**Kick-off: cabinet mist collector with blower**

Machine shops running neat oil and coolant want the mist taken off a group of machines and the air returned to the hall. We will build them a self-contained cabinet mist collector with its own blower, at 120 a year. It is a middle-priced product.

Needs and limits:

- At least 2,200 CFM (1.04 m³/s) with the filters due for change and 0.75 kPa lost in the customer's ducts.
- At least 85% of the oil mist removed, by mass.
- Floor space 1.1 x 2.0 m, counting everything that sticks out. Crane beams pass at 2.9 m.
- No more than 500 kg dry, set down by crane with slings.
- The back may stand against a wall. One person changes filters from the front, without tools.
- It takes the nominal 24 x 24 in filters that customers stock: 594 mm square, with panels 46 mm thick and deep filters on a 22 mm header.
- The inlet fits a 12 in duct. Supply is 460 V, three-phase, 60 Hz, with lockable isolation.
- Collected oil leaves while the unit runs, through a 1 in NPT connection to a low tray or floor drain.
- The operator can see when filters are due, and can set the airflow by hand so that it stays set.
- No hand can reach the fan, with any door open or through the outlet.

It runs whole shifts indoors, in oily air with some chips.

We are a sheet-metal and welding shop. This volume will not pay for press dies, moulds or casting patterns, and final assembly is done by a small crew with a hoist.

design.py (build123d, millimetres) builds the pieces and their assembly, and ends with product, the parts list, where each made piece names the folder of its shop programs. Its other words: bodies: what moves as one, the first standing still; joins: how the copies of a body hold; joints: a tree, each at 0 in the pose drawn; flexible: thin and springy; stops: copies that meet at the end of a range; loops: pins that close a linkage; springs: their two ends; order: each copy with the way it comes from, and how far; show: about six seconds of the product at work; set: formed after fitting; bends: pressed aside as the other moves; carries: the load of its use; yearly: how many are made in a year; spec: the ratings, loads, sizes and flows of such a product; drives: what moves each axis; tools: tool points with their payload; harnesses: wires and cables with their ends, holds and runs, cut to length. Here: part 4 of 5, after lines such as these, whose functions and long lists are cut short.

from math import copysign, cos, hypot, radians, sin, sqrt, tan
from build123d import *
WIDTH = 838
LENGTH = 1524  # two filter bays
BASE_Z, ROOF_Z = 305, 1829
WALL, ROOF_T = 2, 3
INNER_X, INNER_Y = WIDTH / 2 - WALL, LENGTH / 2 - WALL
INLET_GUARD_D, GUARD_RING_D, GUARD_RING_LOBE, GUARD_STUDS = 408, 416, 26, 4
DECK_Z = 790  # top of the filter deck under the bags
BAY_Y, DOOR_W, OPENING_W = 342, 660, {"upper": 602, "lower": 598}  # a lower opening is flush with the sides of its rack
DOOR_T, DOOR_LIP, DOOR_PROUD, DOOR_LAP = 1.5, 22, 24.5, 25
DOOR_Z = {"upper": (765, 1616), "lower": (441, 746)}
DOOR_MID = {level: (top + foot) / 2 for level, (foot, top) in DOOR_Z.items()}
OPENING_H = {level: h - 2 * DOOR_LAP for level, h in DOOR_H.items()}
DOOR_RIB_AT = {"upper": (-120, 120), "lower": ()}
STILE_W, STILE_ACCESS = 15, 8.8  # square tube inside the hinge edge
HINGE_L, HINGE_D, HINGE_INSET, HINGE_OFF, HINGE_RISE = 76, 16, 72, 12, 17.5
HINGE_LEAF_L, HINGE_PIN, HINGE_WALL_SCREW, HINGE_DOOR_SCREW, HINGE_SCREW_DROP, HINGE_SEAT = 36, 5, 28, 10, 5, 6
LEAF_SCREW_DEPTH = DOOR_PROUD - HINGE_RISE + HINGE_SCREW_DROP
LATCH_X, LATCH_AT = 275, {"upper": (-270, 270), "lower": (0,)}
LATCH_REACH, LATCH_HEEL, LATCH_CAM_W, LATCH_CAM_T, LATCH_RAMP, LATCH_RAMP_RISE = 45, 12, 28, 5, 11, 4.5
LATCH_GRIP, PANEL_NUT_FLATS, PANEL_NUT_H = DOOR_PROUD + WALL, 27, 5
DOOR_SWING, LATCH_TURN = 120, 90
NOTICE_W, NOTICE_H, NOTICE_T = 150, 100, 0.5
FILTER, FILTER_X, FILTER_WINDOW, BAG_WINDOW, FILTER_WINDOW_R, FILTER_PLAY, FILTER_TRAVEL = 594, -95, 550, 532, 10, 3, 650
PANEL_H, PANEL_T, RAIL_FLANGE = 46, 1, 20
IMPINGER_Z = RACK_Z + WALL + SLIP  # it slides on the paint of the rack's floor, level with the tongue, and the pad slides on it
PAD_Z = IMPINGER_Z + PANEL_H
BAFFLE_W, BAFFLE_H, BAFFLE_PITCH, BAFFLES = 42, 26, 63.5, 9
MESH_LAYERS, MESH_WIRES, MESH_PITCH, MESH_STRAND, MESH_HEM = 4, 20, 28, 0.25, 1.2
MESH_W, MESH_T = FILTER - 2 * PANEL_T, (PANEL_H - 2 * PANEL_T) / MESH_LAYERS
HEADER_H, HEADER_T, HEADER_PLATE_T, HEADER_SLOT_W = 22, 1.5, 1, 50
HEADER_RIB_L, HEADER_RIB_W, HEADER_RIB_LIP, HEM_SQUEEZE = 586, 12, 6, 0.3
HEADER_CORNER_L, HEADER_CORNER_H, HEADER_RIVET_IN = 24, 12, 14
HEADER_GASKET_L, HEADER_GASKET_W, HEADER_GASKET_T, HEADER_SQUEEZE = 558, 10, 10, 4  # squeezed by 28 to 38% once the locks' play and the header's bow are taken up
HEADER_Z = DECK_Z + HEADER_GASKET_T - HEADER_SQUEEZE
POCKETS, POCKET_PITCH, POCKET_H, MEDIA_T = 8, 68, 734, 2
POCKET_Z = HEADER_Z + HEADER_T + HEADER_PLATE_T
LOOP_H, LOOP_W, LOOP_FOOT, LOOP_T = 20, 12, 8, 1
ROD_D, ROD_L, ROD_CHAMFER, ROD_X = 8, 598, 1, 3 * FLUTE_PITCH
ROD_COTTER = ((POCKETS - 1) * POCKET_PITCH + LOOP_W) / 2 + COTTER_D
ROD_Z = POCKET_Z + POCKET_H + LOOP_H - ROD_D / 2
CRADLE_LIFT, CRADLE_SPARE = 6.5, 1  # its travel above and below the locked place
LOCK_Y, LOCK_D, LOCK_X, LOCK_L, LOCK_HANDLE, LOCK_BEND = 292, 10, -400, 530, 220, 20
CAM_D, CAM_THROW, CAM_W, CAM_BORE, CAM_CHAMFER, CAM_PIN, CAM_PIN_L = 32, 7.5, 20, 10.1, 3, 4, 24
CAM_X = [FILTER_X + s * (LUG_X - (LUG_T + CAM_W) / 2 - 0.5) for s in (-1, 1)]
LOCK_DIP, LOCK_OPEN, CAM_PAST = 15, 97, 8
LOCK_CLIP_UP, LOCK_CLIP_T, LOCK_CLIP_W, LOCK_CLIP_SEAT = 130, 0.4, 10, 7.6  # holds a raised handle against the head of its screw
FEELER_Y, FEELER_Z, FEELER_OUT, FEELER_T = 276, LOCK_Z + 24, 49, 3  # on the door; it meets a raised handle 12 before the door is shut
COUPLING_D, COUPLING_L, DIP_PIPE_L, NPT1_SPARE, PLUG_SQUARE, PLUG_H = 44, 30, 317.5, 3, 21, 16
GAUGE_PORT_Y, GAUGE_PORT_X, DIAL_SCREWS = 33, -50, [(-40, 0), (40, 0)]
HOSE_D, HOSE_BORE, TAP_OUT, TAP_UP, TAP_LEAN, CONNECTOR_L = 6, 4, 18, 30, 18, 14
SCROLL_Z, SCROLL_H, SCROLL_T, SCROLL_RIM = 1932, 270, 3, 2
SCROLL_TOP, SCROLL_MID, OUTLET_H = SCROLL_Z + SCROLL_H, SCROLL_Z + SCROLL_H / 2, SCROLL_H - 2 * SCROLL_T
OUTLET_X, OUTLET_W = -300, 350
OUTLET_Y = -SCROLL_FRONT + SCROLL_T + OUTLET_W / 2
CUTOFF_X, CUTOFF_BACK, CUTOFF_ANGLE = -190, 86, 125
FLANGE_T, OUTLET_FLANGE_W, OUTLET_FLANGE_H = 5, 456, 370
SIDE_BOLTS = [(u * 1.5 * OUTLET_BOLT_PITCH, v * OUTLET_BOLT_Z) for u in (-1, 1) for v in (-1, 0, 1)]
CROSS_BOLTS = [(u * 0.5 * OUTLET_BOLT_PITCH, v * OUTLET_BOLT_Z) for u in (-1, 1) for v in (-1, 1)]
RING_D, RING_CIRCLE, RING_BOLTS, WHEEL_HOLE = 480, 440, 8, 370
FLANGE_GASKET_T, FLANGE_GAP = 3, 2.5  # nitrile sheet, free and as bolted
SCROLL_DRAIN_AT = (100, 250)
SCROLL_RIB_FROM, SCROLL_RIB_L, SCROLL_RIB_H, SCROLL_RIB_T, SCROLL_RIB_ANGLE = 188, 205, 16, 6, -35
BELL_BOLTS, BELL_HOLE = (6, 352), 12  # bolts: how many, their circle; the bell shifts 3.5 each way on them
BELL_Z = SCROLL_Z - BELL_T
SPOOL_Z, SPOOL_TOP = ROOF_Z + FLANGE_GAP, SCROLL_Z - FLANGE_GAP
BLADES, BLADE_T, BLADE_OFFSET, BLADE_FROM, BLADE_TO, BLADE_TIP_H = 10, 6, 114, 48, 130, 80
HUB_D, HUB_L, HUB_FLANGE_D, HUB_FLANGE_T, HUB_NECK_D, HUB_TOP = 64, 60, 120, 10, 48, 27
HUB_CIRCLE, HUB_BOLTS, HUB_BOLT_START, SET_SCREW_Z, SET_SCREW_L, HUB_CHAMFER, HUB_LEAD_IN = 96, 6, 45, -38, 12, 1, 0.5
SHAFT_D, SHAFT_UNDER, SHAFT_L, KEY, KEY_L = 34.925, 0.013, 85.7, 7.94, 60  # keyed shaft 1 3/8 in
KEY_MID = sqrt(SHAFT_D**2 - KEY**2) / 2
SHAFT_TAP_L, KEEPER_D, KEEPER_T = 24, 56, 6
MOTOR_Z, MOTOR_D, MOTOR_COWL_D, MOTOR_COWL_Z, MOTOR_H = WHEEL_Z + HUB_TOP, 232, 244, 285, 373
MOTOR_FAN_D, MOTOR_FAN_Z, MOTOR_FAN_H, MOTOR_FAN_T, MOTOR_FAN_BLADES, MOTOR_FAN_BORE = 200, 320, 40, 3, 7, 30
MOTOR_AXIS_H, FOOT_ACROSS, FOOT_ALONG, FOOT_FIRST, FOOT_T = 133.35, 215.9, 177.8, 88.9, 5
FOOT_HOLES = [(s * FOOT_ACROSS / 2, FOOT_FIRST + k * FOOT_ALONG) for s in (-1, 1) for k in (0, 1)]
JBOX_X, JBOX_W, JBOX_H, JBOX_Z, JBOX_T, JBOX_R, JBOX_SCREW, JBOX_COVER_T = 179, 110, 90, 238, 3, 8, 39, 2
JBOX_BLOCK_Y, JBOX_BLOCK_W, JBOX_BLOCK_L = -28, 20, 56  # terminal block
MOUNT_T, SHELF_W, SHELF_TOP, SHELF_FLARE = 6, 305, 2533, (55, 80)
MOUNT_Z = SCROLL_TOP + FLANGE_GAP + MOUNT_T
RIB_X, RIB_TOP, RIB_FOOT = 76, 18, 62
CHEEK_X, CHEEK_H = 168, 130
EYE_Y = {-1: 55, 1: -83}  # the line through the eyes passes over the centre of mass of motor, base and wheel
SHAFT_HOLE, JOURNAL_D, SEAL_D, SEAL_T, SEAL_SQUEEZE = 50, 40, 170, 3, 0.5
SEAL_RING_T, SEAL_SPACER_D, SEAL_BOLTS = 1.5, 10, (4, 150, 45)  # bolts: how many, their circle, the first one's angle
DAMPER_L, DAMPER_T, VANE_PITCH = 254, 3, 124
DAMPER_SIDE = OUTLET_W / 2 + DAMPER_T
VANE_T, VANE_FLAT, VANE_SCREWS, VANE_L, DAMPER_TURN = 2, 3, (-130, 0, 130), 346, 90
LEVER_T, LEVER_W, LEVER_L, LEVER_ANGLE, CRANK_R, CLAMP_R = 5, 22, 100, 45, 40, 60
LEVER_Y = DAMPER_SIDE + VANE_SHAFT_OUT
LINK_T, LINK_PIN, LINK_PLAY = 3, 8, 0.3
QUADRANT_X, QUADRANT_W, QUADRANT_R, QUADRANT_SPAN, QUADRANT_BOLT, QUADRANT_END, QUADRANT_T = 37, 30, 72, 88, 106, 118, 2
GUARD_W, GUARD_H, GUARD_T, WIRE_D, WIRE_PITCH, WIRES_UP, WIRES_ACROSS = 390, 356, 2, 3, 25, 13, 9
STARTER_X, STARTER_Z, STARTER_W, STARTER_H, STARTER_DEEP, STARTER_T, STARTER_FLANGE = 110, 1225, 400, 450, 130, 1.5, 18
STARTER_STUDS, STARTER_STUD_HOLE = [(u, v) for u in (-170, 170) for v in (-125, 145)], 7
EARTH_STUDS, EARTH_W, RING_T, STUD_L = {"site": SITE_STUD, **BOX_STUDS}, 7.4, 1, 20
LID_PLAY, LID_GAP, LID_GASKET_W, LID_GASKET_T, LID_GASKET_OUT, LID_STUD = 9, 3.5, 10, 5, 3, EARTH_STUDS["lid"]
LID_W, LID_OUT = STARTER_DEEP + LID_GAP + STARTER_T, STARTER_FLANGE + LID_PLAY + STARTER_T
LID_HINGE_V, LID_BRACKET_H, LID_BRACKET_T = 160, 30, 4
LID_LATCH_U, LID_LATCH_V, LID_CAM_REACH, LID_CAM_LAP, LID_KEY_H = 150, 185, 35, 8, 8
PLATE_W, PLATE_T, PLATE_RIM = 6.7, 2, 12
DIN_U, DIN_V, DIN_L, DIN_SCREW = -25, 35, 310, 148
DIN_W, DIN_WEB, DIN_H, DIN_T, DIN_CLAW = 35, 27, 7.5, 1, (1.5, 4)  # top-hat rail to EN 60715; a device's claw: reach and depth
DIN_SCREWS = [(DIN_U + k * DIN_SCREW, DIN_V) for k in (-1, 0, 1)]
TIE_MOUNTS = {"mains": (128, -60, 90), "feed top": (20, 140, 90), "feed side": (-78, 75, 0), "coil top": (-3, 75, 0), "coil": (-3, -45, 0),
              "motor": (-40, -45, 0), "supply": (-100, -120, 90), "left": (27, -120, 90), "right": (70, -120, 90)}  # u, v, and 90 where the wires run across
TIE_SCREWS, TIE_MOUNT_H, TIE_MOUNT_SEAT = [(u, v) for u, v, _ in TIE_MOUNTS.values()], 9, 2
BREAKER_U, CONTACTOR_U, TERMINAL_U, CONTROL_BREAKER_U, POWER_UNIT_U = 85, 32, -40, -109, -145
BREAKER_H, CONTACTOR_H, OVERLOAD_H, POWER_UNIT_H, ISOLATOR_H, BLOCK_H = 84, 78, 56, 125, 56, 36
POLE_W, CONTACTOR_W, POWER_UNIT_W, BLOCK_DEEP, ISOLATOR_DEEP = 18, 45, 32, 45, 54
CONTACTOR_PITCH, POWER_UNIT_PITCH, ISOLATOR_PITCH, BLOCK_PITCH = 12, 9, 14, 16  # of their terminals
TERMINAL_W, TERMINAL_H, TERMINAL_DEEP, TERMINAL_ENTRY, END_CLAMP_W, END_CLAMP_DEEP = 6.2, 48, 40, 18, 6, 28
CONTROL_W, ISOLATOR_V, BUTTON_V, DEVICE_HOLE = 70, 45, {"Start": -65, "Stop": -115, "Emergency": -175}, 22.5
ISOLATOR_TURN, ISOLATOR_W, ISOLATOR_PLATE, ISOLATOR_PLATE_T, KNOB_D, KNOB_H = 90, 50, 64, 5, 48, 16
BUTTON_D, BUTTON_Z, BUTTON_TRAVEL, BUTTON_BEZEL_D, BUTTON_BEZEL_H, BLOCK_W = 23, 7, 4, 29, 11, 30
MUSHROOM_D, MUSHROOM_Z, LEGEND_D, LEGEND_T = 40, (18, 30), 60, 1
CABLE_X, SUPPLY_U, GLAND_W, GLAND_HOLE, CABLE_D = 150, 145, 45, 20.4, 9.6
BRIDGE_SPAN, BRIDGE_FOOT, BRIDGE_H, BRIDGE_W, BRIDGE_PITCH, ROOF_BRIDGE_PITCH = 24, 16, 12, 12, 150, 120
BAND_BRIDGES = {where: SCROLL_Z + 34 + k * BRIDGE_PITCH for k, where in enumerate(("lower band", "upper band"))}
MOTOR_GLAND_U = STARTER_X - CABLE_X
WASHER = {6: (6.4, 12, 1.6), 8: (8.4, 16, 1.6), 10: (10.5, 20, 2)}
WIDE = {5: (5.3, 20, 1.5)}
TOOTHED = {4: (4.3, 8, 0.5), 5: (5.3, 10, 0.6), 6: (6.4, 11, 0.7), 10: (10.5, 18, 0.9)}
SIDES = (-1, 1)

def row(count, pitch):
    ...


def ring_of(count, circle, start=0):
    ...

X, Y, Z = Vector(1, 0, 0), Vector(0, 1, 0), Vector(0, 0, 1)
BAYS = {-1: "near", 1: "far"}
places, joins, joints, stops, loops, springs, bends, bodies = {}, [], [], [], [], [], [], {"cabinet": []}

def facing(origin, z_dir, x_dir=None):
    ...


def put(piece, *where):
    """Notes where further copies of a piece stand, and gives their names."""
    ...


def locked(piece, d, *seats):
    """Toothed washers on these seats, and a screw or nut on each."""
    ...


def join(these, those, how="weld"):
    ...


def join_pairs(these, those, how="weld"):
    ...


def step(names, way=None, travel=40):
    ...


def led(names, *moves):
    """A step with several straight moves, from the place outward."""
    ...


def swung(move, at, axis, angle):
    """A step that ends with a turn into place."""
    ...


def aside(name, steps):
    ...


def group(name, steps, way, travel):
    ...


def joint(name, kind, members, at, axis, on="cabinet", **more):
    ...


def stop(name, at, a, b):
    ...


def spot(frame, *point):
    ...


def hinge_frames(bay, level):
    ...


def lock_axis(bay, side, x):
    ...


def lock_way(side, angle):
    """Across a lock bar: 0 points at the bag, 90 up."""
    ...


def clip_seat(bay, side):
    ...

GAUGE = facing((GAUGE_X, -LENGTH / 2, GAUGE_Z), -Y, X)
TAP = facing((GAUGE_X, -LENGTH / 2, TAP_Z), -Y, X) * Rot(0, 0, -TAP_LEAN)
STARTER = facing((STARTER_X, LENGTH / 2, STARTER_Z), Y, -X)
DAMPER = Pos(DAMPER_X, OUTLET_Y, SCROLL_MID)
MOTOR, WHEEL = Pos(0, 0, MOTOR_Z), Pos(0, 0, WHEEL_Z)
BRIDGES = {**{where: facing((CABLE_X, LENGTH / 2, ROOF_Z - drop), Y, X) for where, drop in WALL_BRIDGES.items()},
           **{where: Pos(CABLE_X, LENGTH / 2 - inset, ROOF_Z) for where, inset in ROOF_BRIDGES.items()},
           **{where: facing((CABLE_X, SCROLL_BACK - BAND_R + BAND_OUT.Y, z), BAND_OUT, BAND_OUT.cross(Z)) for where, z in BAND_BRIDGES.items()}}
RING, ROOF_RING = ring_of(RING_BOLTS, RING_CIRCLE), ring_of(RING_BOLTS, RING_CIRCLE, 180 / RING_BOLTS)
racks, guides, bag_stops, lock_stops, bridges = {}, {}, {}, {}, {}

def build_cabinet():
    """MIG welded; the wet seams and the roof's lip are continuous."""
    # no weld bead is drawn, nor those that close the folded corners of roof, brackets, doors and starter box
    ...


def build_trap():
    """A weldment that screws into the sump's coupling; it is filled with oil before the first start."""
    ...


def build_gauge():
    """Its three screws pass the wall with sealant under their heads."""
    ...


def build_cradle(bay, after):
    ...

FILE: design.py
def build_lock(bay, side, rail):
    """Gasket and springs hold a shut lock past centre, and a clip holds an open one."""
    name, handle = f"{BAYS[bay]} lock {'outer' if side == bay else 'inner'}", lock_way(side, -LOCK_DIP)
    root, seat, out = lock_axis(bay, side, LOCK_X), clip_seat(bay, side), X * -FILTER_TRAVEL
    bar = put("Lock bar", facing(root, X.cross(handle), X))
    cams = put("Lock cam", *[facing(lock_axis(bay, side, x), X * -side, lock_way(side, -90 - CAM_PAST)) for x in CAM_X])
    pins = put("Cam pin", *[facing(lock_axis(bay, side, x) - handle * CAM_PIN_L / 2, handle) for x in CAM_X])
    clip, screw = put("Lock clip", seat), put("Screw M4x6", seat * Pos(0, 0, LOCK_CLIP_T))
    join(pins, bar, "press")
    join_pairs(pins, cams, "press")
    bends.append(clip + bar)
    joint(name, "hinge", bar + cams + pins, lock_axis(bay, side, FILTER_X), X * -side, range=[0, LOCK_DIP + LOCK_OPEN], after=door_open(bay, "upper"),
          holds_by=[cams[0], rail])
    stop(name, 0, bar[0], lock_stops[bay, side])
    stop(name, LOCK_DIP + LOCK_OPEN, bar[0], screw[0])
    clipping = [led(names, lock_way(side, LOCK_OPEN - 90) * 60, out) for names in (clip, screw)]
    return name, clipping, [led(cams, Vector(0, -10 * side, 50), out), swung(led(bar, out), root, X * -side, LOCK_DIP),
                            led(pins, handle * -30, Z * 60, Y * (-40 * side), out)]


def door_open(bay, level):
    name = f"{BAYS[bay]} {level}"
    return {**{f"{name} latch {k + 1}": LATCH_TURN for k in range(len(LATCH_AT[level]))}, f"{name} door": DOOR_SWING}


def filter_frame(middle):
    """Where the rear rail, the two side rails and the front rail stand."""
    return [middle * Rot(0, 0, angle) * Pos(0, -FILTER / 2) for angle in (90, 0, 180, 270)]


def filter_slide(name, members, middle, behind, rear_rail, after, on="cabinet"):
    joint(name, "slide", members, middle.position, -X, on, range=[0, FILTER_TRAVEL], comes_out=True, after=after)
    stop(name, 0, rear_rail, behind)


def build_prefilter(bay, kind, z):
    name, middle = f"{BAYS[bay]} {kind}", Pos(FILTER_X, bay * BAY_Y, z)
    rails = put("Filter rail", *filter_frame(middle))
    join(rails[::3], rails[1:3])  # tack welds at the mitres
    if kind == "impinger":
        fill = put("Impinger baffle", *[middle * Pos(0, y, PANEL_T) for y in row(BAFFLES, BAFFLE_PITCH)],
                   *[middle * facing((0, y, PANEL_H - PANEL_T), -Z, X) for y in row(BAFFLES - 1, BAFFLE_PITCH)])
        join(fill, rails[::3])  # spot welds
        filling = [step(fill, -X, FILTER_TRAVEL)]
    else:
        fill = put("Mesh layer", *[middle * Pos(0, 0, PANEL_T + k * MESH_T) * Rot(0, 0, 180 * k) for k in range(MESH_LAYERS)])
        filling = [step([layer], -X, FILTER_TRAVEL) for layer in fill]
    pull = put("Filter pull", middle * facing((-FILTER / 2, 0, PANEL_H / 2), -X, Z))
    join(pull, rails[3:])  # spot welds
    pad_out = {f"{BAYS[bay]} mesh pad": FILTER_TRAVEL} if kind == "impinger" else {}
    filter_slide(name, rails + fill + pull, middle, racks[bay][0], rails[0], {**door_open(bay, "lower"), **pad_out})
    front = group(f"{name} front", [step(rails[3:]), step(pull, -X)], -X, 40)
    return group(name, [step(rails[:1]), step(rails[1:3], -X), *filling, *front], -X, FILTER_TRAVEL)


def build_bag(bay):
    name, middle = f"{BAYS[bay]} bag", Pos(FILTER_X, bay * BAY_Y)
    sides, outward = filter_frame(middle * Pos(0, 0, HEADER_Z)), (X, -Y, Y, -X)
    rails = put("Header rail", *sides)
    pull = put("Header pull", middle * facing((-FILTER / 2, 0, HEADER_Z + HEADER_H / 2), -X, Z))
    locks, clipping, locking = zip(*(build_lock(bay, s, rail) for s, rail in zip(SIDES, rails[1:3])))
    corners = put("Header corner", *[at * Pos(HEADER_T - FILTER / 2, HEADER_T, HEADER_H / 2) for at in sides])
    rivets = [put("Blind rivet", *[at * facing((s * (FILTER / 2 - HEADER_RIVET_IN), 0, HEADER_H / 2), -Y) for s in SIDES]) for at in sides]
    ribs = put("Header rib", *[middle * Pos(0, y, POCKET_Z + MEDIA_T - HEM_SQUEEZE) for y in row(POCKETS + 1, POCKET_PITCH)])
    plate = put("Header plate", middle * Pos(0, 0, HEADER_Z + HEADER_T))
    gasket = put("Header gasket", middle * Pos(0, 0, DECK_Z - HEADER_SQUEEZE / 2))  # drawn at its free thickness, centred in its gap
    backs, fronts = (put("Pocket panel", *[middle * Pos(0, y, POCKET_Z) * Rot(0, 0, angle) for y in row(POCKETS, POCKET_PITCH)]) for angle in (0, 180))
    pockets = backs + fronts
    hangers = put("Pocket loop", *[middle * Pos(s * ROD_X, y, POCKET_Z + POCKET_H) * Rot(0, 0, 90) for s in SIDES for y in row(POCKETS, POCKET_PITCH)])
    rods = put("Support rod", *[middle * facing((s * ROD_X, 0, ROD_Z), Y, X) for s in SIDES])
    cotters = put("Rod cotter", *[middle * Pos(s * ROD_X, k * ROD_COTTER, ROD_Z) for s in SIDES for k in SIDES])
    join_pairs(cotters, [rod for rod in rods for _ in SIDES], "snap")
    join_pairs(sum(rivets, []), [corners[k] for k in (0, 2, 1, 0, 2, 3, 3, 1)], "stake")
    join(rails + pockets, plate, "glue")  # polyurethane sealant
    join_pairs(ribs[1:] + ribs[:-1], pockets, "glue")
    join(gasket, rails, "glue")
    join(pull, rails[3:])  # spot welds
    join_pairs(backs, fronts, "sew")
    join_pairs(hangers, pockets, "sew")
    released = {**door_open(bay, "upper"), **{lock: LOCK_DIP + LOCK_OPEN for lock in locks}}
    cradle, cradle_steps = f"{BAYS[bay]} cradle", build_cradle(bay, released)
    header = rails + pull + corners + sum(rivets, []) + ribs + plate + gasket
    filter_slide(name, header + pockets + hangers + rods + cotters, middle * Pos(0, 0, HEADER_Z), bag_stops[bay][0], rails[0], {**released, cradle: CRADLE_LIFT}, cradle)
    bag = [step(plate)]
    for k in range(POCKETS):
        bag += group(f"{name} pocket {k + 1}", [step([backs[k]]), step([fronts[k]], -Y), step(hangers[k::POCKETS], Z)], Z, POCKET_H + LOOP_H)
    bag += [step(ribs, -X, FILTER_TRAVEL), step(rails[1:2], -Y), step(rails[2:3], Y), step(corners[::2], X), step(corners[1::2], -X),
            step(rails[:1], X), *group(f"{name} front", [step(rails[3:]), step(pull, -X)], -X, 40), *map(step, rivets, outward), step(gasket, -Z),
            step(rods, Y, FILTER_TRAVEL), step(cotters, Z)]
    return cradle_steps + sum(clipping, []) + group(name, bag, -X, FILTER_TRAVEL) + sum(locking, [])


def hinges(pivots, leaf_screw, lip):
    """Bases and leaves, and the screws of each; lip is what the leaves' screws pass."""
    return (put("Hinge base", *pivots), put("Hinge leaf", *pivots),
            put("Screw M5x16", *[at * facing((0, HINGE_SEAT - HINGE_RISE, s * HINGE_WALL_SCREW), Y) for at in pivots for s in SIDES]),
            put(leaf_screw, *[at * facing((HINGE_OFF + lip, -HINGE_SCREW_DROP, s * HINGE_DOOR_SCREW), X) for at in pivots for s in SIDES]))


def cam_bolts(latches):
    on_cams = [at * Pos(0, 0, LATCH_GRIP + LATCH_CAM_T) for at in latches]
    return put("Washer M6", *on_cams), *locked("Bolt M6x12", 6, *[at * Pos(0, 0, WASHER[6][2]) for at in on_cams])


def build_door(bay, level):
    """The hinge screws go in with thread locker, which also seals those that pass the wall."""
    name, mid = f"{BAYS[bay]} {level}", DOOR_MID[level]
    face, pivots = facing((-WIDTH / 2 - DOOR_PROUD, bay * BAY_Y, mid), X, Y * -bay), hinge_frames(bay, level)
    pan = put(f"{level.title()} door", face)
    gasket = put(f"{level.title()} door gasket", facing(spot(face, 0, 0, DOOR_T), X, Y))
    drip = put("Drip edge", facing(spot(face, 0, 0, DOOR_T) - Z * (OPENING_H[level] / 2), X, Y))
    notice = put("Door notice", face * Pos(0, 0, -NOTICE_T))
    ribs = put("Door stiffener", *[face * Pos(0, v, DOOR_T) for v in DOOR_RIB_AT[level]])
    if level == "upper":
        ribs += put("Lock feeler", *[facing(spot(face, s * FEELER_Y, 0, DOOR_T) + Z * (FEELER_Z - mid), X, Y) for s in SIDES])
    ribs += put(f"{level.title()} door stile", face * facing((DOOR_T + (STILE_W - DOOR_W) / 2, 0, LEAF_SCREW_DEPTH), Y, X))
    bases, leaves, base_screws, leaf_screws = hinges(pivots, "Screw M5x10", 2 * DOOR_T)
    latches = [face * Pos(LATCH_X, v) for v in LATCH_AT[level]]
    hanging = [at * Rot(0, 0, max(bay, 0) * 180) for at in latches]  # a shut lever points down
    housings = put("Latch housing", *[at * Rot(0, 0, min(bay, 0) * LATCH_TURN) for at in hanging])
    latch_nuts = put("Panel nut", *[at * Pos(0, 0, DOOR_T) for at in latches])
    handles = put("Latch handle", *hanging)
    cams = put("Latch cam", *[at * Pos(0, 0, LATCH_GRIP) for at in latches])
    cam_fixing = cam_bolts(latches)
    join(drip + ribs, pan)  # spot welds; the stile is stitch welded along its length and to both lips
    join(gasket + notice, pan, "glue")
    unlatched = {key: angle for key, angle in door_open(bay, level).items() if "latch" in key}
    joint(f"{name} door", "hinge", pan + gasket + notice + drip + ribs + leaves + leaf_screws + housings + latch_nuts, pivots[0].position, Z * -bay,
          range=[0, DOOR_SWING], after=unlatched, holds_by="hand")
    stop(f"{name} door", DOOR_SWING, leaves[0], bases[0])
    for latch, at, housing, *members in zip(unlatched, latches, housings, handles, cams, *cam_fixing):
        joint(latch, "hinge", members, at.position, X * bay, on=f"{name} door", range=[0, LATCH_TURN], holds_by=[members[1], "Door wall-1"])
        stop(latch, 0, members[0], housing)
        stop(latch, LATCH_TURN, members[0], housing)
    fitting = [step(pan), step(drip + ribs, X), step(bases + leaves, Y * bay), step(leaf_screws, Y * -bay, 25), step(gasket, X), step(notice, -X),
               step(housings + handles, -X), step(latch_nuts, X), step(cams, X), *(step(names, X) for names in cam_fixing)]
    hooked_in = led([f"@{name} door"], Y * (bay * (LATCH_X + LATCH_REACH + 2 - OPENING_W[level] / 2)), X * -100)
    return [aside(f"{name} door", fitting), swung(hooked_in, Vector(-INNER_X, bay * (BAY_Y - OPENING_W[level] / 2), mid), Z * bay, 4.5), step(base_screws, -X, 80)]


def build_wheel():
    """The hub's bolts go in with thread locker."""
    plate, shroud, hub = put("Wheel back plate", WHEEL), put("Wheel shroud", WHEEL), put("Wheel hub", WHEEL)
    blades = put("Wheel blade", *[WHEEL * Rot(0, 0, k * 360 / BLADES) * facing((BLADE_OFFSET, 0, 0), X, Y) for k in range(BLADES)])
    seats = [WHEEL * facing((*p, 0), -Z) for p in ring_of(HUB_BOLTS, HUB_CIRCLE, HUB_BOLT_START)]
    washers, bolts = put("Washer M8", *seats), put("Bolt M8x20", *[at * Pos(0, 0, WASHER[8][2]) for at in seats])
    join(blades, plate + shroud)
    join(hub, plate, "press")
    steps = [step(plate), step(blades, -Z), step(shroud, -Z), step(hub, Z, 80), step(washers, -Z, 180), step(bolts, -Z, 180)]
    return plate + shroud + hub + blades + washers + bolts, steps


def build_motor():
    plate = put("Motor plate", Pos(0, 0, MOUNT_Z - MOUNT_T))
    shelf, ledge = (put(f"Motor {part}", facing((0, -MOTOR_AXIS_H, MOUNT_Z), -Y, X)) for part in ("shelf", "ledge"))
    lugs = put("Motor lug", *[facing((0, y, MOUNT_Z), Y * -s, X * s) for s, y in EYE_Y.items()])
    ribs = put("Shelf rib", *[facing((s * RIB_X, -MOTOR_AXIS_H - MOUNT_T, MOUNT_Z), -X, -Y) for s in SIDES])
    cheeks = put("Shelf cheek", *[facing((s * (CHEEK_X + MOUNT_T / 2), 0, MOUNT_Z), X, Y) for s in SIDES])
    on_seal = Pos(0, 0, MOUNT_Z + SEAL_T - SEAL_SQUEEZE)
    seal, ring = put("Shaft seal", Pos(0, 0, MOUNT_Z)), put("Seal ring", on_seal)
    spacers = put("Seal spacer", *[Pos(*p, MOUNT_Z) for p in ring_of(*SEAL_BOLTS)])
    ring_fixing = locked("Bolt M5x10", 5, *[on_seal * Pos(*p, SEAL_RING_T) for p in ring_of(*SEAL_BOLTS)])
    case, shaft = put("Motor case", MOTOR) + put("Motor cowl", MOTOR), put("Motor shaft", MOTOR) + put("Motor fan", MOTOR * Pos(0, 0, MOTOR_FAN_Z))
    feet = [MOTOR * facing((x, -MOTOR_AXIS_H, z), -Y, X) for x, z in FOOT_HOLES]
    bolts = put("Bolt M10x30", *[at * facing((0, 0, -FOOT_T), -Z) for at in feet])
    washers = put("Washer M10", *[at * Pos(0, 0, MOUNT_T) for at in feet])
    nuts = put("Lock nut M10", *[at * Pos(0, 0, MOUNT_T + WASHER[10][2]) for at in feet])
    key = put("Shaft key", MOTOR * Pos(KEY_MID, 0, -SHAFT_L))
    nose = WHEEL * facing((0, 0, -HUB_L), -Z)
    keeper, (lock, end_bolt) = put("Wheel keeper", nose), locked("Bolt M10x25", 10, nose * Pos(0, 0, KEEPER_T))
    on_key, on_shaft = put("Set screw", WHEEL * facing((KEY_MID + KEY / 2 + SET_SCREW_L, 0, SET_SCREW_Z), X), WHEEL * facing((0, SHAFT_D / 2 + SET_SCREW_L, SET_SCREW_Z), Y))
    wheel, wheel_steps = build_wheel()
    join(shelf + ribs + cheeks + ledge + lugs, plate)
    join(ribs + cheeks + ledge, shelf)
    join_pairs(lugs, cheeks)
    joint("fan", "hinge", shaft + key + keeper + lock + end_bolt + [on_key, on_shaft] + wheel, MOTOR.position, -Z)
    return [step(plate), step(shelf, Z), *(step(names, Z, 350) for names in (ribs + cheeks + ledge, lugs, seal, spacers, ring, *ring_fixing)),
            step(case + shaft, Z, 450), step(bolts, Y, 30), step(washers, -Y, 120), step(nuts, -Y, 120), step(key, -Z, 80), *group("wheel", wheel_steps, -Z, 100),
            *(step(names, -Z, 120) for names in (keeper, lock, end_bolt)), step([on_key], X, 20), step([on_shaft], Y, 20)]


def ring_bolts(ring, z, way):
    """The bolts of a round joint go into their weld nuts with thread locker, which also seals them."""
    return [led(put(piece, facing(Vector(*p, z) + way * lift, way)), way * 28, Vector(p) * 0.25, Y * copysign(LENGTH, p[1]))
            for p in ring for piece, lift in (("Washer M10", 0), ("Bolt M10x25", WASHER[10][2]))]


def build_blower():
    """The scroll is hoisted onto the roof by eye bolts in its upper weld nuts, and the motor unit into it by its own two eyes."""
    inside = SCROLL_Z + SCROLL_T
    lower, upper = put("Scroll floor", Pos(0, 0, SCROLL_Z)), put("Scroll plate", Pos(0, 0, SCROLL_TOP - SCROLL_T))
    band = put("Scroll band", Pos(0, 0, inside))
    cutoff = put("Scroll cutoff", Pos(CUTOFF_X, OUTLET_Y + OUTLET_W / 2, inside))
    flange = put("Outlet flange", facing((OUTLET_X, OUTLET_Y, SCROLL_MID), -X, Y))
    lower_nuts = put("Weld nut", *[Pos(*p, inside) for p in RING])
    upper_nuts = put("Weld nut", *[facing((*p, inside + OUTLET_H), -Z) for p in RING])
    rib = put("Scroll rib", Rot(0, 0, SCROLL_RIB_ANGLE) * Pos(SCROLL_RIB_FROM, 0, inside + OUTLET_H - SCROLL_RIB_H / 2))
    neck = put("Spool tube", Pos(0, 0, SPOOL_Z + FLANGE_T))
    rings = put("Spool flange", Pos(0, 0, SPOOL_Z) * Rot(0, 0, 180 / RING_BOLTS), Pos(0, 0, SPOOL_TOP - FLANGE_T))
    on_roof = put("Spool gasket", Pos(0, 0, ROOF_Z) * Rot(0, 0, 180 / RING_BOLTS))
    on_spool, on_scroll = (put("Spool gasket", Pos(0, 0, z)) for z in (SPOOL_TOP, SCROLL_TOP))
    drain_mouth = (*SCROLL_DRAIN_AT, SCROLL_Z - COUPLING_L)
    drain, plug = put("Drain coupling", Pos(*drain_mouth)), put("Trap plug", facing(drain_mouth, -Z))
    join(band + cutoff + flange, lower + upper)
    join(cutoff + flange, band)
    join(flange, cutoff)
    join(lower_nuts + drain, lower)
    join(upper_nuts + rib, upper)
    on_band = [bridges[where][0] for where in BAND_BRIDGES]
    join(on_band, band)
    join(rings, neck)
    blower = [step(lower), step(lower_nuts, Z), step(drain, -Z), step(band, Z), step(cutoff, Z, 280),
              *group("scroll top", [step(upper), step(upper_nuts + rib, -Z)], Z, 40), step(flange, -X), step(on_band, Y), step(plug, -Z), step(on_spool, -Z),
              *group("spool", [step(neck), step(rings[:1], -Z), step(rings[1:], Z)], -Z, 60), *ring_bolts(RING, SPOOL_TOP - FLANGE_T, -Z),
              *build_damper()]
    return [step(on_roof, Z), *group("blower", blower, Z, 60), *ring_bolts(ROOF_RING, SPOOL_Z + FLANGE_T, Z), step(on_scroll, Z),
            *group("motor and wheel", build_motor(), Z, 200), *ring_bolts(RING, MOUNT_Z, Z), *build_bell()]


def build_bell():
    """Bell and guard come through an upper door once the wheel hangs in its place, and come out before it is lifted. The bolts get thread locker."""
    bell = put("Inlet bell", Pos(0, 0, BELL_Z))
    seats = [facing((*p, BELL_Z), -Z) for p in ring_of(*BELL_BOLTS)]
    washers, bolts = put("Wide washer M5", *seats), put("Bolt M5x10", *[at * Pos(0, 0, WIDE[5][2]) for at in seats])
    ceiling = facing((0, 0, ROOF_Z - ROOF_T), -Z, X)
    ring, mesh = put("Inlet guard ring", ceiling), put("Inlet guard", ceiling * Pos(0, 0, GUARD_T))
    nuts = locked("Nut M6", 6, *[ceiling * Pos(*p, GUARD_T) for p in ring_of(GUARD_STUDS, RING_CIRCLE)])
    join(mesh, ring)
    to_door = Y * -BAY_Y, Z * -250, X * -WIDTH
    return [*(led(names, Z * -320, *to_door) for names in (bell, washers, bolts)), aside("inlet guard", [step(ring), step(mesh, -Z)]),
            *(led(names, Z * -100, *to_door) for names in (["@inlet guard"], *nuts))]

def build_damper():
    plain = put("Damper plain side", DAMPER * facing((0, -OUTLET_W / 2, 0), -Y, Z))
    driven = put("Damper lever side", DAMPER * facing((0, OUTLET_W / 2, 0), Y, Z))
    cross = put("Damper cross channel", *[DAMPER * facing((0, 0, s * VANE_PITCH), Z * s, Y) for s in SIDES])
    axes = [DAMPER * Pos(0, 0, z) for z in row(2, VANE_PITCH)]
    bushes = {s: put("Damper bush", *[at * facing((0, s * DAMPER_SIDE, 0), Y * s, Z) for at in axes]) for s in SIDES}
    hubs = [at * facing((0, LEVER_Y, 0), Y, X) * Rot(0, 0, -LEVER_ANGLE) for at in axes]
    shafts, arms = put("Damper shaft", *axes), put("Damper crank", hubs[0]) + put("Damper lever", hubs[1])
    vanes = put("Damper vane", *[at * Pos(0, 0, VANE_FLAT) for at in axes])
    screws = [locked("Bolt M5x10", 5, *[at * Pos(0, y, VANE_FLAT + VANE_T) for y in VANE_SCREWS]) for at in axes]
    eyes = [at * Pos(-CRANK_R, 0, LEVER_T + LINK_PLAY) for at in hubs]
    pins = put("Link pin", *[at * Pos(-CRANK_R, 0) for at in hubs])
    clips = put("E-clip", *[at * Pos(0, 0, LINK_T + LINK_PLAY) for at in eyes])
    link = put("Damper link", facing((eyes[0].position + eyes[1].position) / 2, Y, Z))
    bridge = axes[1] * facing((0, DAMPER_SIDE, 0), Y, X)
    quadrant = put("Damper quadrant", bridge)
    bolts = put("Bolt M6x12", *[bridge * facing((QUADRANT_X, s * QUADRANT_BOLT, -DAMPER_T), -Z) for s in SIDES])
    locks, nuts = locked("Nut M6", 6, *[bridge * Pos(QUADRANT_X, s * QUADRANT_BOLT, QUADRANT_T) for s in SIDES])
    stud = put("Bolt M6x20", hubs[1] * facing((CLAMP_R, 0, 0), -Z))  # screwed home through the lever, with thread locker
    pad = put("Washer M6", hubs[1] * Pos(CLAMP_R, 0, LEVER_T + QUADRANT_T))
    wing = put("Wing nut", hubs[1] * Pos(CLAMP_R, 0, LEVER_T + QUADRANT_T + WASHER[6][2]))
    grip = put("Damper handle", hubs[1] * Pos(LEVER_L, 0, LEVER_T))  # with thread locker
    join(cross, plain + driven)
    join(bushes[-1], plain, "snap")
    join(bushes[1], driven, "snap")
    join_pairs(arms, shafts)
    join_pairs(pins, arms, "press")
    lower, upper = ([shafts[k], arms[k], vanes[k], pins[k], clips[k], *sum(screws[k], [])] for k in (0, 1))
    joint("damper", "hinge", upper + stud + pad + wing + grip, axes[1].position, Y, range=[0, DAMPER_TURN], holds_by=[arms[1], quadrant[0]])
    joint("lower vane", "hinge", lower, axes[0].position, Y)
    joint("damper link", "hinge", link, eyes[1].position, Y, on="damper")
    stop("damper", 0, stud[0], quadrant[0])
    stop("damper", DAMPER_TURN, stud[0], quadrant[0])
    damper = [step(driven), step(cross, -Y), step(plain, -Y), step(bushes[-1], -Y, 70), step(bushes[1], Y, 70),
              led(bolts[:1], Y * -20, Z * 60), led(bolts[1:], Y * -20, X * 100)]
    for k, name in enumerate(("crank shaft", "lever shaft")):
        shaft = [step([shafts[k]]), step([arms[k]], Y), step([pins[k]] + stud * k, -Y, 400)]
        damper += [*group(name, shaft, Y, 450), step([vanes[k]], -X, 200), *(step(names, Z, 15) for names in screws[k])]
    damper += [step(link, Y, 50), step(clips, spot(hubs[0], -1, 0) - hubs[0].position, 15), step(quadrant, Y, 60), step(locks + pad, Y, 60),
               step(nuts + wing + grip, Y, 60)]
    outlet, mouth = facing((OUTLET_X, OUTLET_Y, SCROLL_MID), X, Y), DAMPER * facing((-DAMPER_L / 2, 0, 0), -X, -Y)
    steps = [step(put("Outlet gasket", outlet * Pos(0, 0, -FLANGE_T - FLANGE_GASKET_T)), -X), *group("damper", damper, -X, 250)]
    for u, v in SIDE_BOLTS + CROSS_BOLTS:
        out = (Y * u if (u, v) in SIDE_BOLTS else Z * v).normalized() * 60
        steps += [led(put("Bolt M10x25", outlet * facing((u, v, -FLANGE_T - FLANGE_GAP - DAMPER_T), -Z)), X * -27, out),
                  *(led(put(piece, outlet * Pos(u, v, lift)), X * (19 - lift), out, Z * (v or OUTLET_H))
                    for piece, lift in (("Toothed washer M10", 0), ("Nut M10", TOOTHED[10][2])))]
    frame, mesh = put("Guard frame", mouth), put("Guard mesh", mouth * Pos(0, 0, GUARD_T))
    join(mesh, frame)
    steps += [*group("guard", [step(frame), step(mesh, -X)], -X, 40),
              step(put("Bolt M10x16", *[mouth * Pos(*p, GUARD_T) for p in CROSS_BOLTS]), -X),
              *(led(names, X * 15, Z * v) for u, v in CROSS_BOLTS for names in locked("Nut M10", 10, mouth * facing((u, v, -DAMPER_T), -Z)))]
    loops.append({"between": ["damper link", "lower vane"], "at": eyes[0].position, "axis": Y})
    return steps


def gland(at, wall):
    out = spot(at, 0, 0, 1) - at.position
    body, nut = put("Cable gland", at), put("Gland nut", at * facing((0, 0, -wall), -Z))
    return [step(body, out, 20), step(nut, -out, 12)]


def build_panel():
    plate = put("Starter plate", STARTER * Pos(0, 0, PLATE_W))
    rail = put("DIN rail", STARTER * Pos(DIN_U, DIN_V, PLATE_W + PLATE_T))
    rail_screws = put("Screw M4x6", *[STARTER * Pos(*p, PLATE_W + PLATE_T + DIN_T) for p in DIN_SCREWS])
    saddles = [STARTER * Pos(u, v, PLATE_W + PLATE_T) * Rot(0, 0, angle) for u, v, angle in TIE_MOUNTS.values()]
    mounts, mount_screws = put("Tie mount", *saddles), put("Screw M4x6", *[at * Pos(0, 0, TIE_MOUNT_SEAT) for at in saddles])
    relay = put("Overload relay", RAIL_FACE * Pos(CONTACTOR_U, -CONTACTOR_H / 2))
    steps = [step(plate), step(rail, Y), step(rail_screws, Y)]
    strip_end, pins = (4 * TERMINAL_W + END_CLAMP_W) / 2, [TERMINAL_U + u for u in row(4, TERMINAL_W)]
    clamps = [BREAKER_U + (3 * POLE_W + END_CLAMP_W) / 2, TERMINAL_U + strip_end, TERMINAL_U - strip_end, POWER_UNIT_U - (POWER_UNIT_W + END_CLAMP_W) / 2]
    on_rail = {BREAKER_U: "Circuit breaker", CONTACTOR_U: "Contactor", CONTROL_BREAKER_U: "Control breaker", POWER_UNIT_U: "Power unit",
               **dict.fromkeys(pins[:3], "Terminal"), pins[3]: "Earth terminal", **dict.fromkeys(clamps, "End clamp")}
    for u, piece in sorted(on_rail.items(), reverse=True):
        device = put(piece, RAIL_FACE * Pos(u, 0))
        join(device, rail, "clamp")
        steps.append(step(device + relay * (piece == "Contactor"), X, DIN_L))
    return steps + [step(mounts, Y, 110), step(mount_screws, Y, 110)]


def build_control(name, v, kind, travel, fixed, moving, contacts, legend=False):
    """A 22 mm device in the side of the box that faces the doors."""
    at = STARTER * facing((STARTER_W / 2, v, CONTROL_W), X, Y)
    seat = at * Pos(0, 0, LEGEND_T * legend)
    housing, operator, block = put(fixed, seat), put(moving, seat), put(contacts, at)
    if legend:
        housing += put("Stop legend", at)
    join(block, housing[:1], "clamp")
    stays_set = name in ("isolator", "emergency button")  # by its own detent or latch; start and stop spring back
    joint(name, kind, operator, at.position, X, range=[0, travel], holds_by=[operator[0], housing[0]] if stays_set else "hand")
    if kind == "slide":
        stop(name, 0, operator[0], housing[0])
        stop(name, travel, operator[0], housing[0])
    return [step(housing + operator, -X, 30), *(led(names, X * 25, Y * 100) for names in (put("Panel nut", at * facing((0, 0, -STARTER_T), -Z)), block))]


def build_starter_lid(stud, bond, keepers):
    """It hangs on the side away from the controls, and two quarter-turn latches draw it onto its gasket."""
    front = STARTER * facing((0, 0, LID_W), -Z, X)
    lid = put("Starter lid", front)
    gasket = put("Starter gasket", front * Pos(0, 0, STARTER_T + (LID_GAP - LID_GASKET_T) / 2))  # drawn at its free thickness, centred in its gap
    pivots = [STARTER * facing((-STARTER_W / 2 - LID_OUT - HINGE_OFF, s * LID_HINGE_V, LID_W - DOOR_PROUD + HINGE_RISE), -Y, X) for s in SIDES]
    bases, leaves, base_screws, leaf_screws = hinges(pivots, "Screw M5x8", STARTER_T)
    latches = [front * Pos(LID_LATCH_U, -s * LID_LATCH_V) for s in SIDES]
    housings, inserts = put("Lid latch housing", *latches), put("Lid latch insert", *latches)
    latch_nuts = put("Panel nut", *[at * Pos(0, 0, STARTER_T) for at in latches])
    cams, cam_fixing = put("Lid latch cam", *[at * Pos(0, 0, LATCH_GRIP) for at in latches]), cam_bolts(latches)
    join(stud, lid, "press")
    join(gasket, lid, "glue")
    unlatched = {f"starter latch {k + 1}": LATCH_TURN for k in range(len(latches))}
    joint("starter lid", "hinge", lid + gasket + stud + sum(bond, []) + leaves + leaf_screws + housings + latch_nuts, pivots[0].position, -Z,
          range=[0, DOOR_SWING], after=unlatched, holds_by="hand")
    stop("starter lid", DOOR_SWING, leaves[0], bases[0])
    for latch, at, keeper, housing, *members in zip(unlatched, latches, keepers, housings, inserts, cams, *cam_fixing):
        joint(latch, "hinge", members, at.position, -Y, on="starter lid", range=[0, LATCH_TURN], holds_by=[members[1], keeper])
        stop(latch, 0, members[0], housing)
        stop(latch, LATCH_TURN, members[0], housing)
    fitting = [step(lid), step(stud, Y), step(bases + leaves, X), step(leaf_screws, -X, 25), step(gasket, -Y), step(housings + inserts, Y),
               *(step(names, -Y) for names in (latch_nuts, cams, *cam_fixing, *bond))]
    return [aside("starter lid", fitting), led(["@starter lid"], X * (LID_CAM_LAP + 0.5), Y * 60), step(base_screws, Y)]


def build_starter():
    box, cover = put("Starter box", STARTER), MOTOR * facing((JBOX_X, 0, JBOX_Z), X, Y)
    brackets = put("Lid bracket", *[STARTER * facing((-STARTER_W / 2, s * LID_HINGE_V, LID_W - DOOR_PROUD), Z, Y) for s in SIDES])
    keepers = put("Lid keeper", *[STARTER * facing((STARTER_W / 2 - STARTER_T, s * LID_LATCH_V, LID_W - LATCH_GRIP), Z, Y) for s in SIDES])
    seats = [*(STARTER * Pos(*p) for p in EARTH_STUDS.values()), STARTER * facing((*LID_STUD, LID_W), -Z)]
    earths = put("Earth stud", *seats[1:])
    under, over = (locked("Nut M6", 6, *[at * Pos(0, 0, w) for at in seats]) for w in (STARTER_T, EARTH_W + RING_T))
    join(earths[:-1], box, "press")
    join(brackets + keepers, box)
    shell = [step(box), step(earths[:-1], -Y, 140), step(brackets, X), led(keepers, X * 10, Y * 60), *(step(names[1:-1], Y, 140) for names in under)]
    steps = [*group("starter box", shell, Y, 120), step(put("Nut M6", *[STARTER * Pos(*p, STARTER_T) for p in STARTER_STUDS]), Y, 140),
             *(step(names[:1], Y, 140) for names in under), *group("starter panel", build_panel(), Y, 140),
             *(step(names, Y, 140) for names in locked("Nut M6", 6, *[STARTER * Pos(*p, PLATE_W + PLATE_T) for p in STARTER_STUDS])),
             *build_control("isolator", ISOLATOR_V, "hinge", ISOLATOR_TURN, "Isolator plate", "Isolator knob", "Isolator")]
    for kind, v in BUTTON_V.items():
        steps += build_control(f"{kind.lower()} button", v, "slide", BUTTON_TRAVEL, f"{kind} bezel", f"{kind} button", f"{kind} contact", kind == "Emergency")
    for u in (SUPPLY_U, MOTOR_GLAND_U):
        steps += gland(STARTER * facing((u, STARTER_H / 2, GLAND_W), Y), STARTER_T)
    steps += gland(MOTOR * facing((CABLE_X, JBOX_W / 2, JBOX_Z), Y), JBOX_T)
    covering = put("Conduit box cover", cover), *locked("Screw M4x8", 4, *[cover * Pos(0, s * JBOX_SCREW, JBOX_COVER_T) for s in SIDES])
    return [*steps, *(step(names[:-1], Y, 140) for names in over), *(step(names, X, 300) for names in covering),
            *build_starter_lid(earths[-1:], [names[-1:] for names in under + over], keepers)]


RAIL_FACE = STARTER * Pos(0, DIN_V, PLATE_W + PLATE_T + DIN_H)
order = build_cabinet() + build_gauge() + build_blower() + build_starter()
for bay in BAYS:
    order += build_prefilter(bay, "impinger", IMPINGER_Z) + build_prefilter(bay, "mesh pad", PAD_Z) + build_bag(bay)
order += [s for bay in BAYS for level in DOOR_Z for s in build_door(bay, level)] + build_trap()

# Wiring but for the gauge's hose.
# Supply: 460 V, three phases, 60 Hz, 9 A from the site, on 4 x 2.5 mm2 -> isolator -> 16 A breaker -> contactor -> overload relay
# -> terminals U, V, W and PE. The relay resets itself; the holding contact keeps the fan off until the start button is pressed again.
# Fan motor, 5.6 kW: from the terminals on 4 x 2.5 mm2, up the far wall, over the roof and up the scroll;
# its last bow is free, so that the motor can be set in its slots.
# Control supply: L1 and L2 from the contactor's line terminals, which are made for two wires, on 2.5 mm2 -> 2 A breaker
# -> on 1.5 mm2 to the power unit, 24 V, 2.5 A, current limited, its 0 V earthed.
# Control, on 0.75 mm2 in the dark blue of DC circuits: +24 V -> emergency stop -> stop button -> start button,
# with the holding contact across it -> coil -> overload contact -> 0 V.
PHASES, AMPS, POWER_WIRE, FEED_WIRE, CONTROL_WIRE = ("brown", "black", "grey"), 9, "2.5 mm2 600 V", "1.5 mm2 600 V", "0.75 mm2 600 V dark blue"


def box_at(u, v, w):
    return spot(STARTER, u, v, w)


def terminals(on, at, out, pitch, across=-X):
    return {"on": on, "by": "ferrule", "at": at, "out": out, "row": across, "pitch": pitch}


def terminal_strip(side):
    """The motor cable lands above, the panel's wires below."""
    return terminals("Terminal-1", box_at(TERMINAL_U, DIN_V + side * TERMINAL_H / 2, PLATE_W + PLATE_T + DIN_H + TERMINAL_ENTRY), Z * side, TERMINAL_W)


def tied(*names):
    return {name: {"tie": f"Tie mount-{k + 1}", "at": box_at(u, v, PLATE_W + PLATE_T + TIE_MOUNT_H + 4), "along": X if angle else -Z}
            for k, (name, (u, v, angle)) in enumerate(TIE_MOUNTS.items()) if name in names}


def earth(name, out):
    return {"on": f"Earth stud-{list(EARTH_STUDS).index(name) + 1}", "by": "ring M6", "at": box_at(*EARTH_STUDS[name], EARTH_W), "out": out, "row": Y}


def phase_wires(nets, start, end, size=POWER_WIRE, amps=AMPS):
    return [[net, f"{start}.{k + 1}", f"{end}.{k + 1}", f"{size} {colour}", amps] for k, (net, colour) in enumerate(zip(nets, PHASES))]


def earth_wire(start, end, size=POWER_WIRE):
    return ["PE", start, end, f"{size} green-yellow"]


def power_cable(nets, start, end):
    cores = [[net, str(k + 1), str(k + 1), colour, AMPS] for k, (net, colour) in enumerate(zip(nets, PHASES))]
    return {"kind": "4x2.5 cable 600 V", "d": CABLE_D, "from": start, "to": end, "cores": [*cores, ["PE", "4", "4", "green-yellow", 0]]}


LINE, SWITCHED, FUSED, FEED, LOAD = (tuple(f"{mark}{k}" for k in (1, 2, 3)) for mark in ("L", "1L", "2L", "3L", "T"))
BOX_TOP, RELAY_V = STARTER_H / 2, DIN_V - CONTACTOR_H / 2 - OVERLOAD_H
ISOLATOR_U, CONTACT_U = (STARTER_W / 2 - STARTER_T - PANEL_NUT_H - deep for deep in (ISOLATOR_DEEP / 2, BLOCK_DEEP))
HOSE_WAY = [(-420, 1368), (-453, 1290), (-440, 1188), (-386, 1093), (-319, 977), (-284, 858), (-290, 736)]
harnesses = [
    {"name": "Sensing hose", "after": "Hose elbow-1",
     "ends": {"gauge": {"on": "Hose connector-1", "by": "fitting", "at": spot(GAUGE, GAUGE_PORT_X - CONNECTOR_L, GAUGE_PORT_Y, TAP_OUT), "out": -X},
              "tap": {"on": "Hose elbow-1", "by": "fitting", "at": spot(TAP, 0, TAP_UP, TAP_OUT), "out": spot(TAP, 0, 1, 0) - TAP.position}},
     "runs": [["gauge", 792, *[[x, -LENGTH / 2 - TAP_OUT, z] for x, z in HOSE_WAY], "tap"]],
     "cables": [{"kind": "black nylon PA12 hose 6x4", "d": HOSE_D, "from": "gauge", "to": "tap"}]},
    {"name": "Supply", "after": "Gland nut-3",
     "ends": {"site": {"by": "open", "at": box_at(SUPPLY_U, BOX_TOP + 120, GLAND_W), "out": -Z},
              "jacket": {"by": "strip", "at": box_at(SUPPLY_U, BOX_TOP - 35, GLAND_W), "along": -Z},
              "isolator": terminals("Isolator-1", box_at(ISOLATOR_U, ISOLATOR_V + ISOLATOR_H / 2, CONTROL_W), Z, ISOLATOR_PITCH), "earth": earth("site", -X)},
     "holds": {"gland": {"by": "Cable gland-1", "at": box_at(SUPPLY_U, BOX_TOP + 8, GLAND_W), "along": -Z}},
     "runs": [["site", 113, "gland", 43, "jacket", 125, "isolator"], ["jacket", 140, box_at(130, 145, 30), "earth"]],
     "cables": [power_cable(LINE, "site", "jacket")],
     "wires": [*phase_wires(LINE, "jacket", "isolator"), earth_wire("jacket.4", "earth.1")]},
    {"name": "Isolator to breaker", "after": "Gland nut-3",
     "ends": {"isolator": terminals("Isolator-1", box_at(ISOLATOR_U, ISOLATOR_V - ISOLATOR_H / 2, CONTROL_W), -Z, ISOLATOR_PITCH),
              "breaker": terminals("Circuit breaker-1", box_at(BREAKER_U, DIN_V - BREAKER_H / 2, 50), -Z, POLE_W)},
     "holds": tied("mains"),
     "runs": [["isolator", 115, "mains", 85, "breaker"]],
     "wires": phase_wires(SWITCHED, "isolator", "breaker")},
    {"name": "Breaker to contactor", "after": "Gland nut-3",
     "ends": {"breaker": terminals("Circuit breaker-1", box_at(BREAKER_U, DIN_V + BREAKER_H / 2, 50), Z, POLE_W),
              "contactor": terminals("Contactor-1", box_at(CONTACTOR_U, DIN_V + CONTACTOR_H / 2, 70), Z, CONTACTOR_PITCH),
              "control": terminals("Control breaker-1", box_at(CONTROL_BREAKER_U, DIN_V - BREAKER_H / 2, 50), -Z, POLE_W)},
     "holds": tied("feed top", "feed side"),
     "runs": [["breaker", 150, box_at(58, 140, 62), "contactor"],
              ["contactor", 115, box_at(45, 135, 45), "feed top", 135, "feed side", 145, box_at(-78, -10, 30), "control"]],
     "wires": [*phase_wires(FUSED, "breaker", "contactor"), *phase_wires(FUSED[:2], "contactor", "control", amps=0.3)]},
    {"name": "Power unit", "after": "Gland nut-3",
     "ends": {"control": terminals("Control breaker-1", box_at(CONTROL_BREAKER_U, DIN_V + BREAKER_H / 2, 50), Z, POLE_W),
              "input": terminals("Power unit-1", box_at(POWER_UNIT_U, DIN_V + POWER_UNIT_H / 2, 100), Z, POWER_UNIT_PITCH), "earth": earth("control", X)},
     "runs": [["control", 100, "input"], ["input", 150, "earth"]],
     "wires": [*phase_wires(FEED[:2], "control", "input", FEED_WIRE, 0.3), earth_wire("input.3", "earth.1", FEED_WIRE)]},
    {"name": "Control", "after": "Gland nut-3",
     "ends": {"output": terminals("Power unit-1", box_at(POWER_UNIT_U, DIN_V - POWER_UNIT_H / 2, 100), -Z, POWER_UNIT_PITCH),  # 0 V, 0 V, +24 V
              "earth": earth("0 V", -X),
              "coil end": terminals("Contactor-1", box_at(CONTACTOR_U, DIN_V + CONTACTOR_H / 2, 32), Z, 10),  # A1, A2, 13, 14
              "trip": terminals("Overload relay-1", box_at(CONTACTOR_U, RELAY_V, 72), -Z, CONTACTOR_PITCH),  # 95, 96
              **{kind.lower(): terminals(f"{kind} contact-1", box_at(CONTACT_U, v, CONTROL_W), X, BLOCK_PITCH, Z) for kind, v in BUTTON_V.items()}},
     "holds": tied("coil top", "coil", "supply", "left", "right"),
     "runs": [{"via": ["coil end", 95, box_at(15, 112, 28), "coil top", 120, "coil", 100, "left"], "cover": "ties"},
              ["output", 150, "supply", 127, "left", 43, "right", 115, "stop"], ["supply", 105, box_at(-70, -150, 16), "earth"],
              ["trip", 135, box_at(2, -110, 70), "left"], ["right", 120, "start"], ["right", 120, "emergency"]],
     "wires": [*([net, start, end, CONTROL_WIRE, 0.25] for net, start, end in (
         ("+24V", "output.3", "emergency.1"), ("safe", "emergency.2", "stop.1"), ("ready", "stop.2", "start.1"), ("ready", "start.1", "coil end.3"),
         ("run", "start.2", "coil end.4"), ("run", "start.2", "coil end.1"), ("A2", "coil end.2", "trip.1"), ("0V", "trip.2", "output.2"))),
         ["0V>PE", "output.1", "earth.1", f"{FEED_WIRE} green-yellow"]]},
    {"name": "Lid bond", "after": "Gland nut-3",
     "ends": {"box": earth("lid", Z),
              "lid": {"on": f"Earth stud-{len(EARTH_STUDS) + 1}", "by": "ring M6", "at": box_at(*LID_STUD, LID_W - EARTH_W), "out": Z, "row": -Y}},
     "runs": [["box", 350, box_at(-180, -40, 68), "lid"]],
     "wires": [earth_wire("box.1", "lid.1", f"{POWER_WIRE} flex")]},
    {"name": "Relay to terminals", "after": "Gland nut-3",
     "ends": {"relay": terminals("Overload relay-1", box_at(CONTACTOR_U, RELAY_V, 38), -Z, CONTACTOR_PITCH), "strip": terminal_strip(-1), "earth": earth("motor", Z)},
     "holds": tied("motor"),
     "runs": [["relay", 135, box_at(-4, -98, 36), "motor", 57, "strip"], ["earth", 130, box_at(-35, -120, 40), "motor"]],
     "wires": [*phase_wires(LOAD, "relay", "strip"), earth_wire("strip.4", "earth.1")]},
    {"name": "Motor", "after": "Gland nut-3",
     "ends": {"strip": terminal_strip(1),
              "near": {"by": "strip", "at": box_at(MOTOR_GLAND_U, BOX_TOP - 35, GLAND_W), "along": Z},
              "far": {"by": "strip", "at": spot(MOTOR, CABLE_X, -JBOX_BLOCK_Y, JBOX_Z), "along": -Y},
              "motor": terminals("Motor case-1", spot(MOTOR, CABLE_X, JBOX_BLOCK_Y, JBOX_Z), Y, 11, Z)},
     "holds": {"gland": {"by": "Cable gland-2", "at": box_at(MOTOR_GLAND_U, BOX_TOP + 8, GLAND_W), "along": Z},
               **{where: {"tie": bridges[where][0], "at": spot(frame, 0, 0, BRIDGE_H + CABLE_D / 2), "along": spot(frame, 0, -1, 0) - frame.position}
                  for where, frame in BRIDGES.items()},
               "box": {"by": "Cable gland-3", "at": spot(MOTOR, CABLE_X, JBOX_W / 2 + 8, JBOX_Z), "along": -Y}},
     "runs": [["strip", 130, "near", 43, "gland", 150, "wall", BRIDGE_PITCH, "eaves", 140, [CABLE_X, LENGTH / 2 + 10, ROOF_Z + 10], "verge", ROOF_BRIDGE_PITCH,
               "roof", ROOF_BRIDGE_PITCH, "mid-roof", ROOF_BRIDGE_PITCH, "riser", 150, "lower band", BRIDGE_PITCH, "upper band", 520,
               [CABLE_X, 250, MOTOR_Z + 200], "box", 35, "far", 53, "motor"]],
     "cables": [power_cable(LOAD, "near", "far")],
     "wires": [*phase_wires(LOAD, "strip", "near"), earth_wire("strip.4", "near.4"), *phase_wires(LOAD, "far", "motor"), earth_wire("far.4", "motor.4")]},
]

PAINT, BLOWER_PAINT, ZINC = "#4a667c paint", "#374e63 paint", "zinc steel"
STEEL, SHEET, BAR, GALVANISED, ALUMINIUM = "mild steel S235", "steel DC01", "free-cutting steel 11SMnPb30", "galvanised steel DX51D", "aluminium 5052-H32"
MOTOR_UNIT = "three-phase motor 460 V 5600 W 3450 rpm, TEFC, NEMA 213/215T, tapped shaft end"
GAUGE_UNIT = "differential pressure gauge, 4 in dial, 0 to 5 in of water"
HINGE_UNIT = "side hinge 76 mm with 120 degree stop"
LATCH_UNIT = "quarter-turn latch with L-handle 110 mm"
LID_LATCH_UNIT = "quarter-turn latch with 8 mm square insert"
EMERGENCY_UNIT = "latching emergency stop head 22 mm with yellow plate"
ISOLATOR_UNIT = "padlockable switch operator 22 mm, two detents"
START_UNIT, STOP_UNIT = "flush push button head 22 mm, green", "flush push button head 22 mm, red"
STARTER_UNIT = "contactor 3-pole 460 V 12 A, coil 24 V DC, with holding contact and overload relay 7 to 10 A, rail clip"


def made(material, finish, *names):
    return {name: {"folder": name.lower().replace(" ", "_"), "material": material, "finish": finish} for name in names}


def bought(name, material, finish, grams=None, threads=()):
    return {"bought": name, "material": material, "finish": finish, **({"grams": grams} if grams else {}), **({"threads": list(threads)} if threads else {})}
